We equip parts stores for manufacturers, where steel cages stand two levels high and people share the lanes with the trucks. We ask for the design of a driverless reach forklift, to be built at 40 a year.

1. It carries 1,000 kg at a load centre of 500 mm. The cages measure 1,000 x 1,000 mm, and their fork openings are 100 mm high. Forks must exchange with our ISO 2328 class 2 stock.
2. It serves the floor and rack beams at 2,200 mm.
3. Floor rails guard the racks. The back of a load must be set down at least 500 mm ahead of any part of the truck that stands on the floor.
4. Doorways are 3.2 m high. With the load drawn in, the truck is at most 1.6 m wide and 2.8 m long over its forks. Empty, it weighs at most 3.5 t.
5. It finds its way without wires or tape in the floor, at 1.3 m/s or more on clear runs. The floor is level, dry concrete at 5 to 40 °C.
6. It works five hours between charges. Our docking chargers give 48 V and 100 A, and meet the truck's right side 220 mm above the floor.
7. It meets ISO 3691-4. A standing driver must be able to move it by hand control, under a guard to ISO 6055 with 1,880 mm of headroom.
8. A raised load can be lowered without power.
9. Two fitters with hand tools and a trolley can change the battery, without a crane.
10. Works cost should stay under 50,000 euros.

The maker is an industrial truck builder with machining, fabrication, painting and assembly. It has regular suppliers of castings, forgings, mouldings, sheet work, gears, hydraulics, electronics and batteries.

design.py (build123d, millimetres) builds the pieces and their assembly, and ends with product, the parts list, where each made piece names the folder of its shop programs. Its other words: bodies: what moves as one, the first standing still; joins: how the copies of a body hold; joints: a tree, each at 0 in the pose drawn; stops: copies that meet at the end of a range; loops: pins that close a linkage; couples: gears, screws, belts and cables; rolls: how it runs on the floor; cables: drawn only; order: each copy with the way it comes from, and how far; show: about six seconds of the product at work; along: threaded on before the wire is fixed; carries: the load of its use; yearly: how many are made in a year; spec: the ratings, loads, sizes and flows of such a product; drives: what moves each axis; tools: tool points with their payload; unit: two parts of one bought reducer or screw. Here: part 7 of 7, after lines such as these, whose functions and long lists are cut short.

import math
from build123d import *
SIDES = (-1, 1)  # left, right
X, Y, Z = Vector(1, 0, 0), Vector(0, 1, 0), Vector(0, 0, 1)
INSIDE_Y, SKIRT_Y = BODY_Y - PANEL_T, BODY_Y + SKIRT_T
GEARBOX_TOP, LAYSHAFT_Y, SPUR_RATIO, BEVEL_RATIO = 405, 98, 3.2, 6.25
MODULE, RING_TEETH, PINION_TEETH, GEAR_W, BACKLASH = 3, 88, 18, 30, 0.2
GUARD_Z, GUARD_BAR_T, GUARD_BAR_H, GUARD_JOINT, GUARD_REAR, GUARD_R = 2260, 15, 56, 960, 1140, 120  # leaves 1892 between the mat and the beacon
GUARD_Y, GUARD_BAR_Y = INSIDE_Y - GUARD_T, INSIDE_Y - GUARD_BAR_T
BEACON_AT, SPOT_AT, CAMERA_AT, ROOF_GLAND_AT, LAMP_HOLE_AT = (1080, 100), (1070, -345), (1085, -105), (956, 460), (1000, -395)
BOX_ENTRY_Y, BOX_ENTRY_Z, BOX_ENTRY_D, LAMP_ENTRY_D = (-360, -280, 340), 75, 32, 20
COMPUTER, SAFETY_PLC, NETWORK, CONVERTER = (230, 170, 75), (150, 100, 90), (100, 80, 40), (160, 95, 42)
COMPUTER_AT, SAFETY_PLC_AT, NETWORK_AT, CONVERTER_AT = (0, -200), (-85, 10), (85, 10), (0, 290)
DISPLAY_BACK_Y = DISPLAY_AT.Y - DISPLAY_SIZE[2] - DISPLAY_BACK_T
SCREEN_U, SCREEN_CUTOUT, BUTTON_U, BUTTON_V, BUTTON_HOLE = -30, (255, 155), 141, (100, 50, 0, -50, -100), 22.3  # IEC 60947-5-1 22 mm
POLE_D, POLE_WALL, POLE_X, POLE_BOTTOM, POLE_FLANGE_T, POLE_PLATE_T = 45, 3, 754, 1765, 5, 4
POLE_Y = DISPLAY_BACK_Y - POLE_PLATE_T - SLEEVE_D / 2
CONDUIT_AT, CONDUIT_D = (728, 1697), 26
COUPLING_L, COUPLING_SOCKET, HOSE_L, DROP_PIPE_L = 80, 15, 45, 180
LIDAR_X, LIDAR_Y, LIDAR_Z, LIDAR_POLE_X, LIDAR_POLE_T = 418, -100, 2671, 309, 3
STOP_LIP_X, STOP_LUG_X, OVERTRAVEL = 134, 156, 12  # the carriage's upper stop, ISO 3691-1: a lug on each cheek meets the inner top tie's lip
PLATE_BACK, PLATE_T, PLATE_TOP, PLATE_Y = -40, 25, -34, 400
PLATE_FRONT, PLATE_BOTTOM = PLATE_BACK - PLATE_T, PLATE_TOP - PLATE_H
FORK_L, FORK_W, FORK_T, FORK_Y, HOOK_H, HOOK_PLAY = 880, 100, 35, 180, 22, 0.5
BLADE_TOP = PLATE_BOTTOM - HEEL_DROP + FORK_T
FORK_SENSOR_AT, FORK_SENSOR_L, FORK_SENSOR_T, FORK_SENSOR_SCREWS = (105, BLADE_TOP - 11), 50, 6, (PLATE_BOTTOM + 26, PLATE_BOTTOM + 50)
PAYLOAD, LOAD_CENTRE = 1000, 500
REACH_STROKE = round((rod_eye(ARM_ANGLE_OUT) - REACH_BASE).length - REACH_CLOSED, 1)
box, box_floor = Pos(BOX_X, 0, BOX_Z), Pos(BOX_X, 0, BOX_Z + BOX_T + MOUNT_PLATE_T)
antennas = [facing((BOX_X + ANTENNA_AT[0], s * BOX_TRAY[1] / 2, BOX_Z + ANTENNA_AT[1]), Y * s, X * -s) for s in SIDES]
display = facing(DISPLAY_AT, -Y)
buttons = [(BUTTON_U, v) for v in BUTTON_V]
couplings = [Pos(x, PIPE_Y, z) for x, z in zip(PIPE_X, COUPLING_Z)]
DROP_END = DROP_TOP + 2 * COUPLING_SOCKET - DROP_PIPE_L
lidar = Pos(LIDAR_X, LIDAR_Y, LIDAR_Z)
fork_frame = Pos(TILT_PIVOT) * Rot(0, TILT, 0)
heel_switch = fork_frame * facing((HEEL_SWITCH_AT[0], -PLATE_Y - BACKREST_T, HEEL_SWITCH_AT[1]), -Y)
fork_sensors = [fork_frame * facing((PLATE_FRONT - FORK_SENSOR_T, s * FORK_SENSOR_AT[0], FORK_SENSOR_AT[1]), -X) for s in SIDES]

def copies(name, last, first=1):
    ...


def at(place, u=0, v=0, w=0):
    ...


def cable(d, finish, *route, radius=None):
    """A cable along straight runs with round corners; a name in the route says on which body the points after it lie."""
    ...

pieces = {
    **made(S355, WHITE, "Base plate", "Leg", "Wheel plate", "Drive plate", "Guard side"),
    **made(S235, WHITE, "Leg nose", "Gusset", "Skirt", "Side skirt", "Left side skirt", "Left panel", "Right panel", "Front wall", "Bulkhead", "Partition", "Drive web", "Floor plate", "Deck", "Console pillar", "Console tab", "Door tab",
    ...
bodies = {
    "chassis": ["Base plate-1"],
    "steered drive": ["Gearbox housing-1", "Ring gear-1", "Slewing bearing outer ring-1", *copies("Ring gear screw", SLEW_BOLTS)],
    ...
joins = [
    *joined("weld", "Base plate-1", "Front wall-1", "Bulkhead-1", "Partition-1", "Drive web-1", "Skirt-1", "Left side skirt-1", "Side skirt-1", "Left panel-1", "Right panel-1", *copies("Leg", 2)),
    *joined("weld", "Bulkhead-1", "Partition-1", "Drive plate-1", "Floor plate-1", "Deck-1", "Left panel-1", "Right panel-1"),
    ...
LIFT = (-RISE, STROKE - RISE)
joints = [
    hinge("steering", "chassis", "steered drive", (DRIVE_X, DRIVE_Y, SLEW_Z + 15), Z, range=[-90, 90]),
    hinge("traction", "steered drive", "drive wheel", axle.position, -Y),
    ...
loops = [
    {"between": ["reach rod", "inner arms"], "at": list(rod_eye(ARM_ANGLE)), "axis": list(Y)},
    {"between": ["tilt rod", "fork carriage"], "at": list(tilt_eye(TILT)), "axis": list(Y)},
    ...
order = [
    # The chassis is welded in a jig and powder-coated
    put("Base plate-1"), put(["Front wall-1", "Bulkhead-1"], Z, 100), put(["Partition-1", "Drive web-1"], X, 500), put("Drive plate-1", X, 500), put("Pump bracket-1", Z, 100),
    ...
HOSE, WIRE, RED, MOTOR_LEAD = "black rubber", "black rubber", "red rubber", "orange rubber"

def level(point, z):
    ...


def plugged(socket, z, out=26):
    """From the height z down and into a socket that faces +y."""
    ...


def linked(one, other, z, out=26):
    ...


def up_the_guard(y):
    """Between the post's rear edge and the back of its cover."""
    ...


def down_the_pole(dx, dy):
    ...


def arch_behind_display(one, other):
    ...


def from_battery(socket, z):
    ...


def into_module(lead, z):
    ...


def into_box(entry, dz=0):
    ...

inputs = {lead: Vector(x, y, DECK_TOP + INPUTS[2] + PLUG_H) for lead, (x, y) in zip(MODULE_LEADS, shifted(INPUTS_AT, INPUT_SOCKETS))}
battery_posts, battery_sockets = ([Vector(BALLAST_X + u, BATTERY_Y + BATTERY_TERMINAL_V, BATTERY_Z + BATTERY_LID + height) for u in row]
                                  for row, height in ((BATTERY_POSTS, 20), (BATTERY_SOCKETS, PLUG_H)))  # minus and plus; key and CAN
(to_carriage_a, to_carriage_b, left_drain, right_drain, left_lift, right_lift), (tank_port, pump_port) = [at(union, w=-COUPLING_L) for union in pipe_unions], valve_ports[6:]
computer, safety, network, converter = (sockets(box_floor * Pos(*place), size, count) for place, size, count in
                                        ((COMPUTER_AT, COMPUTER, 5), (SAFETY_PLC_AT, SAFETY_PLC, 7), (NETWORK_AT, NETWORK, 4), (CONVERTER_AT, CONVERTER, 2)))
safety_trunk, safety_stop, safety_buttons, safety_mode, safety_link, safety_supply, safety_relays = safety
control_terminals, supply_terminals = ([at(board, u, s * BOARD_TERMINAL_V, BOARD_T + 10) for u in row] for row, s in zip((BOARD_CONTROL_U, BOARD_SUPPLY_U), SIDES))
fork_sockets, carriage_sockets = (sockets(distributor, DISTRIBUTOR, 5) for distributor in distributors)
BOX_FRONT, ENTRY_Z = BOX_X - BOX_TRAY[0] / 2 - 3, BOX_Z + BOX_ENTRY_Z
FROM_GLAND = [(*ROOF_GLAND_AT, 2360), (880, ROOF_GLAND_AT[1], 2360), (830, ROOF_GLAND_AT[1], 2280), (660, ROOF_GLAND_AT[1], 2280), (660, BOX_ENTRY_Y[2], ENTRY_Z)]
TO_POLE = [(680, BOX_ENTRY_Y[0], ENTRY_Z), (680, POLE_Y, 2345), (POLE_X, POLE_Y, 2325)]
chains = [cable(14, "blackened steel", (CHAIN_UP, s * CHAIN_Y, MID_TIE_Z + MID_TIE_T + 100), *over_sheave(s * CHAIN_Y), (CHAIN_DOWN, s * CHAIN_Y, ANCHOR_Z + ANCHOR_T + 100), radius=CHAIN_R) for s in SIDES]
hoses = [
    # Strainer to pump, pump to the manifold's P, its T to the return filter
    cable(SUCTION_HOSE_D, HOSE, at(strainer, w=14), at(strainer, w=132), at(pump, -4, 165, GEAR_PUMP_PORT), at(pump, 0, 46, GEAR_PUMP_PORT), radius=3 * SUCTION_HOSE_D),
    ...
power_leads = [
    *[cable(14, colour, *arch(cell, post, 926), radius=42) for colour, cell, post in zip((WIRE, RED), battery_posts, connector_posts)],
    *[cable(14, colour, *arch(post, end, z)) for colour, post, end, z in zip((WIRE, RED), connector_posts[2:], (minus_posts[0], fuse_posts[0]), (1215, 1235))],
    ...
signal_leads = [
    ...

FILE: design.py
    # The fork sensors' leads stay 20 mm and more above the heels' underside
    *[cable(4, WIRE, "front frame", socket, level(socket, 1150), (socket.X, s * 68, 1150), (socket.X, s * 68, 985), "fork carriage", at(sensor, w=-110),
            at(sensor, w=-FORK_SENSOR_L), radius=30) for socket, sensor, s in zip((fork_sockets[3], fork_sockets[1]), fork_sensors, SIDES)],
    cable(4, WIRE, "front frame", fork_sockets[4], level(fork_sockets[4], 1170), (-188, -78, 1170), (-188, -78, 975), (-175, -300, 965), "fork carriage", at(fork_frame, 15, -PLATE_Y - 17, -400),
          at(heel_switch, 70, 70, 9), at(heel_switch, -10, 70, 9), at(heel_switch, -10, 35, 9), radius=30),
    # Up the guard, in the roof box, and from there to the lidar, the display and the lamps
    cable(12, WIRE, *into_module("trunk", 1160)[::-1], (inputs["trunk"].X, -450, 1160), (399, -GUARD_Y - 8, 1160), *up_the_guard(-GUARD_Y - 8)[1:], (528, -GUARD_Y - 8, 2110), (565, -420, 2155), level(into_box(1)[0], 2190),
          *into_box(1, -5), (780, -60, 2450), *plugged(safety_trunk, 2450, 45)),
    cable(5, WIRE, *from_battery(battery_sockets[0], 1280), (535, -440, 1280), (450, 4 - INSIDE_Y, 1200), (399, 4 - INSIDE_Y, 1200), *up_the_guard(4 - INSIDE_Y)[1:], (535, 4 - INSIDE_Y, 2110), (570, POLE_Y, 2190), (570, POLE_Y, 2305),
          (POLE_X - 7, POLE_Y, 2305), *down_the_pole(-7, 0)[1:], at(display, BUTTON_U - 5, BUTTON_V[-1], 62), at(display, BUTTON_U - 5, BUTTON_V[-1], 38), radius=24),
    cable(7, WIRE, at(lidar, -69, 0, 58), (280, LIDAR_Y, LIDAR_Z + 58), (298, LIDAR_Y - 16, 2600), (298, LIDAR_Y - 16, 1960), (330, -165, 1930), (400, -170, 1920), (410, -180, 1825), (520, -220, 1825), (545, -250, 2180),
          *into_box(1, 8), (800, -90, 2440), *plugged(network[2], 2440), radius=40),
    # The lidar's supply runs taut from the mast's top tie to the guard
    cable(6, WIRE, at(lidar, -69, -4, 54), (272, LIDAR_Y - 4, LIDAR_Z + 54), (298, LIDAR_Y - 25, 2600), (298, LIDAR_Y - 25, 1960), (325, -170, 1906), (335, -330, 1906), (555, -400, 2180), (570, -288, 2220),
          *[Vector(point) - Y * 8 for point in into_box(1, 2)], (800, -80, 2460), level(supply_terminals[2], 2460), supply_terminals[2], radius=30),
    # Down the pole: the screen's lead, and three of two channels each to the safety controller, from the stop button, the push buttons and the key's mode contacts
    *[cable(d, WIRE, *plugged(start, z)[::-1], (810, BOX_ENTRY_Y[0], z), *[Vector(point) + Vector(-dx, dy, dx) for point in ((780, BOX_ENTRY_Y[0], ENTRY_Z), *TO_POLE[:-1])], *down_the_pole(dx, dy), end - Y * 26, end, radius=36)
      for d, start, z, dx, dy, end in ((7, computer[0], 2425, 0, -4, at(display, SCREEN_U, -40, 36)), (7, safety_stop, 2436, 0, 4, at(display, *buttons[0], 38)),
                                       (7, safety_buttons, 2444, 6.5, 0, at(display, *buttons[2], 38)), (5, safety_mode, 2451, 5.5, -7, at(display, BUTTON_U + 5, BUTTON_V[-1], 38)))],
    *[cable(4, WIRE, *arch_behind_display(button, (BUTTON_U, BUTTON_V[2] + v))) for button, v in ((buttons[1], 7), (buttons[3], -7))],  # the outer push buttons join the middle one's lead
    # Corrugated conduits: at the pole's foot, and from the roof box to the pole, to the guard's front and to the gland
    cable(CONDUIT_D, WIRE, (POLE_X, POLE_Y, POLE_BOTTOM + 15), (POLE_X - 4, POLE_Y - 4, CONDUIT_AT[1] + 12), (CONDUIT_AT[0], POLE_Y + 8, CONDUIT_AT[1]), (CONDUIT_AT[0], DISPLAY_BACK_Y + 10, CONDUIT_AT[1])),
    cable(CONDUIT_D, WIRE, (BOX_FRONT, BOX_ENTRY_Y[0], ENTRY_Z), *TO_POLE, (POLE_X, POLE_Y, GUARD_Z + 3), radius=36),
    cable(CONDUIT_D, WIRE, level(into_box(1)[0], GUARD_Z - 30), *into_box(1)[:-1], (BOX_FRONT, BOX_ENTRY_Y[1], ENTRY_Z), radius=45),
    cable(CONDUIT_D, WIRE, (*ROOF_GLAND_AT, GUARD_Z + 58), *FROM_GLAND, (BOX_FRONT, BOX_ENTRY_Y[2], ENTRY_Z), radius=40),
    cable(6, WIRE, *plugged(converter[1], 2400)[::-1], level(supply_terminals[0], 2400), supply_terminals[0]),
    *[cable(6, WIRE, terminal, level(terminal, z), *plugged(socket, z, 22)) for terminal, socket, z in
      ((supply_terminals[1], computer[2], 2465), (supply_terminals[2], network[1], 2410), (supply_terminals[3], safety_supply, 2432), (control_terminals[0], safety_relays, 2424), (control_terminals[2], computer[3], 2456))],
    cable(6, WIRE, *linked(computer[4], network[0], 2415)), cable(6, WIRE, *linked(computer[1], safety_link, 2448)),
    *[cable(3, WIRE, at(antenna, w=-9), at(antenna, w=-40), (1020, 0, 2475), at(box_floor, *NETWORK_AT, NETWORK[2])) for antenna in antennas],
    *[cable(4, WIRE, *start, (LAMP_HOLE_AT[0] + dx, LAMP_HOLE_AT[1], 2450), (LAMP_HOLE_AT[0] + dx, LAMP_HOLE_AT[1], 2202), *end) for dx, start, end in (
        (-4.2, [control_terminals[3], level(control_terminals[3], 2450)], [(1000, BEACON_AT[1], 2202), (BEACON_AT[0] - 30, BEACON_AT[1], 2202)]),
        (4.2, [control_terminals[4], level(control_terminals[4], 2450)], [(SPOT_AT[0] - 42, SPOT_AT[1], 2204), (SPOT_AT[0] - 25, SPOT_AT[1], 2187)]),
        (0, plugged(network[3], 2450)[::-1], [(CAMERA_AT[0] - 60, CAMERA_AT[1], 2202), (CAMERA_AT[0] - 21, CAMERA_AT[1], 2183)]))],
]

# Rails
#   The key switch works the battery's own main relay through a lead down the left guard post: with the key off, every rail is dead. The battery also opens it when flat, hot or overcharged.
#   48 V, 400 A peak: battery, battery connector, 400 A fuse and the two main contactors in series to the two motor controllers, in 70 and 50 mm2; back through the minus busbar.
#   48 V, 40 A: from behind the main contactors through a 40 A fuse to the steering controller.
#   48 V, 2 A: from behind the 400 A fuse through a 5 A fuse to the key inputs of the three controllers, which precharge their capacitors; the contactors close only once they report this done.
#   48 V, 100 A: charging plate, charging contactor and 125 A fuse to the battery's side of the main contactors, in 35 mm2. The plate is dead until the pilot contacts meet the charger.
#   48 V, 6 A: from behind the 400 A fuse through a 10 A fuse, up the right guard post to the converter, and back to the busbar. The frame carries no current.
#   24 V, 11.7 A: converter, through the interface board's fuses to the computer, switch, lidar, safety controller and lamps, and down the left guard post to the module's inputs.
#   24 V, 0.5 A of that, in the data leads: from the computer to the touch screen, from the switch's PoE port to the camera, and from the module to the battery gauge, which reads the battery over CAN.
#   24 V, 5.5 A of that, behind the board's two stop relays: down the right guard post to both contactors' coils, and on to the module's outputs for the brake and for all valves.
#   5 V, 0.1 A: from the module to the steering sensor.
# Motors, brake and encoders
#   Traction motor, 350 A peak: motor controller 1, three 50 mm2 leads and its encoder's lead. Its brake (24 V, 2.1 A): lead to the module.
#   Pump motor, 350 A peak: motor controller 2, three 50 mm2 leads. It feeds the cylinders through the manifold, whose four solenoids and pressure sensor each have a lead to the module.
#   Steering motor, 40 A peak: steering controller, one 4 x 6 mm2 cable, and a lead each for the absolute encoder and for the switch at the ring gear. CAN runs from the module through the three controllers, and to the battery.
#   Height sensor: lead to the module; it measures the carriage itself. Carriage valve and reach encoder: to the carriage's distributor, and from there over the hose pulley to the module.
#   Tilt encoder, fork sensors and pallet switch: to the front frame's distributor, and from there in the conduit to the carriage's.
# Sensors and stop buttons
#   Lidar and camera: to the Ethernet switch. The three safety scanners, safety edge, floor mat and the two side stop buttons: to the module.
#   Display stop button, the key's mode contacts and the three push buttons (ahead, back and reset): down the pole to the safety controller, each in two channels. The touch screen commands no motion.
#   Any stop drops both force-guided relays, and either of them alone opens both contactors, closes the brake and shuts the valves.
#   The relays' back contacts and the contactors' mirror contacts form one loop to the safety controller, which allows no restart while one of the four is stuck.
#   With the key at automatic, a step on the floor mat is a stop, and the beacon sounds before each start. At manual, the safety controller holds the relays in, and the truck creeps,
#   only while the driver stands on the mat and holds a push button. The computer reads the mode and the buttons from it, and can set neither.
cables = chains + hoses + power_leads + signal_leads

LOAD_POINT = (fork_frame * Pos(PLATE_FRONT - FORK_T - LOAD_CENTRE, FORK_Y, BLADE_TOP)).position

product = {
    "name": "Driverless scissor-reach forklift AGV",
    "yearly": 40,
    "pieces": pieces,
    "bodies": bodies,
    "joins": joins,
    "joints": joints,
    "stops": [{"joint": "carriage", "at": LIFT[1] + OVERTRAVEL, "between": ["Carriage cheek-1", "Inner top tie-1"]}],
    "loops": loops,
    "couples": [
        {"follows": "steering pinion", "drive": "steering", "ratio": -RING_TEETH / PINION_TEETH, "between": ["Steering pinion-1", "Ring gear-1"]},
        {"follows": "layshaft", "drive": "traction", "ratio": BEVEL_RATIO, "between": ["Gearbox layshaft-1", "Gearbox axle-1"], "unit": True},
        {"follows": "traction rotor", "drive": "layshaft", "ratio": -SPUR_RATIO, "between": ["Gearbox input pinion-1", "Gearbox layshaft-1"], "unit": True},
        {"follows": "carriage", "drive": "lift", "ratio": 1, "cable": True},  # the chains double the cylinders' stroke at the forks
    ],
    "drives": [
        # Full speed is for travel body first, under the rear scanner and the safety edge. Forks first the truck keeps to 0.3 m/s. With the blades at 350 or higher the front scanners see the whole lane, under the load;
        # lower, as a pallet is entered or left, they look along both sides of forks and load, and the fork sensors watch the way between.
        {"joint": "traction", "by": ["Traction motor stator-1", "Traction motor rotor-1"], "rated": 470, "peak": 1000, "speed": 500, "brake": True},
        {"joint": "steering", "by": ["Steering motor-1", "Steering motor shaft-1"], "rated": 270, "peak": 600, "speed": 70},
        # The lift's forces are those at 10 MPa and at its own relief valve's 11; the rated load stands at 7.9 and rises at 9.5. The pressure sensor in the lift gallery stops lifting
        # at a tenth over the rated load, and stops lowering when the chains go slack. Both lift cylinders push, and in place of brakes the three hydraulic axes have load-holding valves
        {"joint": "lift", "by": ["Lift cylinder-1", "Lift cylinder rod-1"], "rated": 39000, "peak": 43000, "speed": 120, "brake": True},
        # At 14 MPa and at the main relief valve's 16: the reach cylinder's pull on its rod side, and the tilt cylinder's push
        {"joint": "reach", "by": ["Reach cylinder-1", "Reach cylinder rod-1"], "rated": 20600, "peak": 23600, "speed": 40, "brake": True},
        {"joint": "tilt", "by": ["Tilt cylinder-1", "Tilt cylinder rod-1"], "rated": 27500, "peak": 31400, "speed": 20, "brake": True},
    ],
    "tools": [{"on": "Fork-2", "at": list(LOAD_POINT), "payload_kg": PAYLOAD}],
    "rolls": {"along": [-1, 0, 0], "driven_by": "traction",
              "wheels": [["traction", "Drive wheel tyre-1"], ["caster wheel", "Caster wheel-1"], ["left load wheel", "Wheel tyre-1"], ["right load wheel", "Wheel tyre-2"]]},
    "carries": [{"on": copies("Fork", 2), "newtons": PAYLOAD * 9.81}],
    "cables": cables,
    "order": order,
    "show": [
        {"move": {"steering": 45}, "seconds": 0.6}, {"move": {"steering": 0}, "seconds": 0.6},
        {"move": {"traction": 240, "lift": 600}, "seconds": 2},
        {"move": {"reach": REACH_STROKE}, "seconds": 1.3},
        {"move": {"lift": 680, "tilt": 25}, "seconds": 0.7},
        {"move": {"reach": 0}, "seconds": 1.3},
        {"move": {"traction": 0, "lift": -300}, "seconds": 2},
    ],
    "spec": {"grams": 2_800_000, "volts": 48, "watts": 2200, "run_hours": 5,
             "flows": [{"of": "oil", "bar": 160, "in": list(at(couplings[0], w=DROP_END - COUPLING_L + 5)), "out": list(to_carriage_a - Y * 5), "bore": 6}]},
}
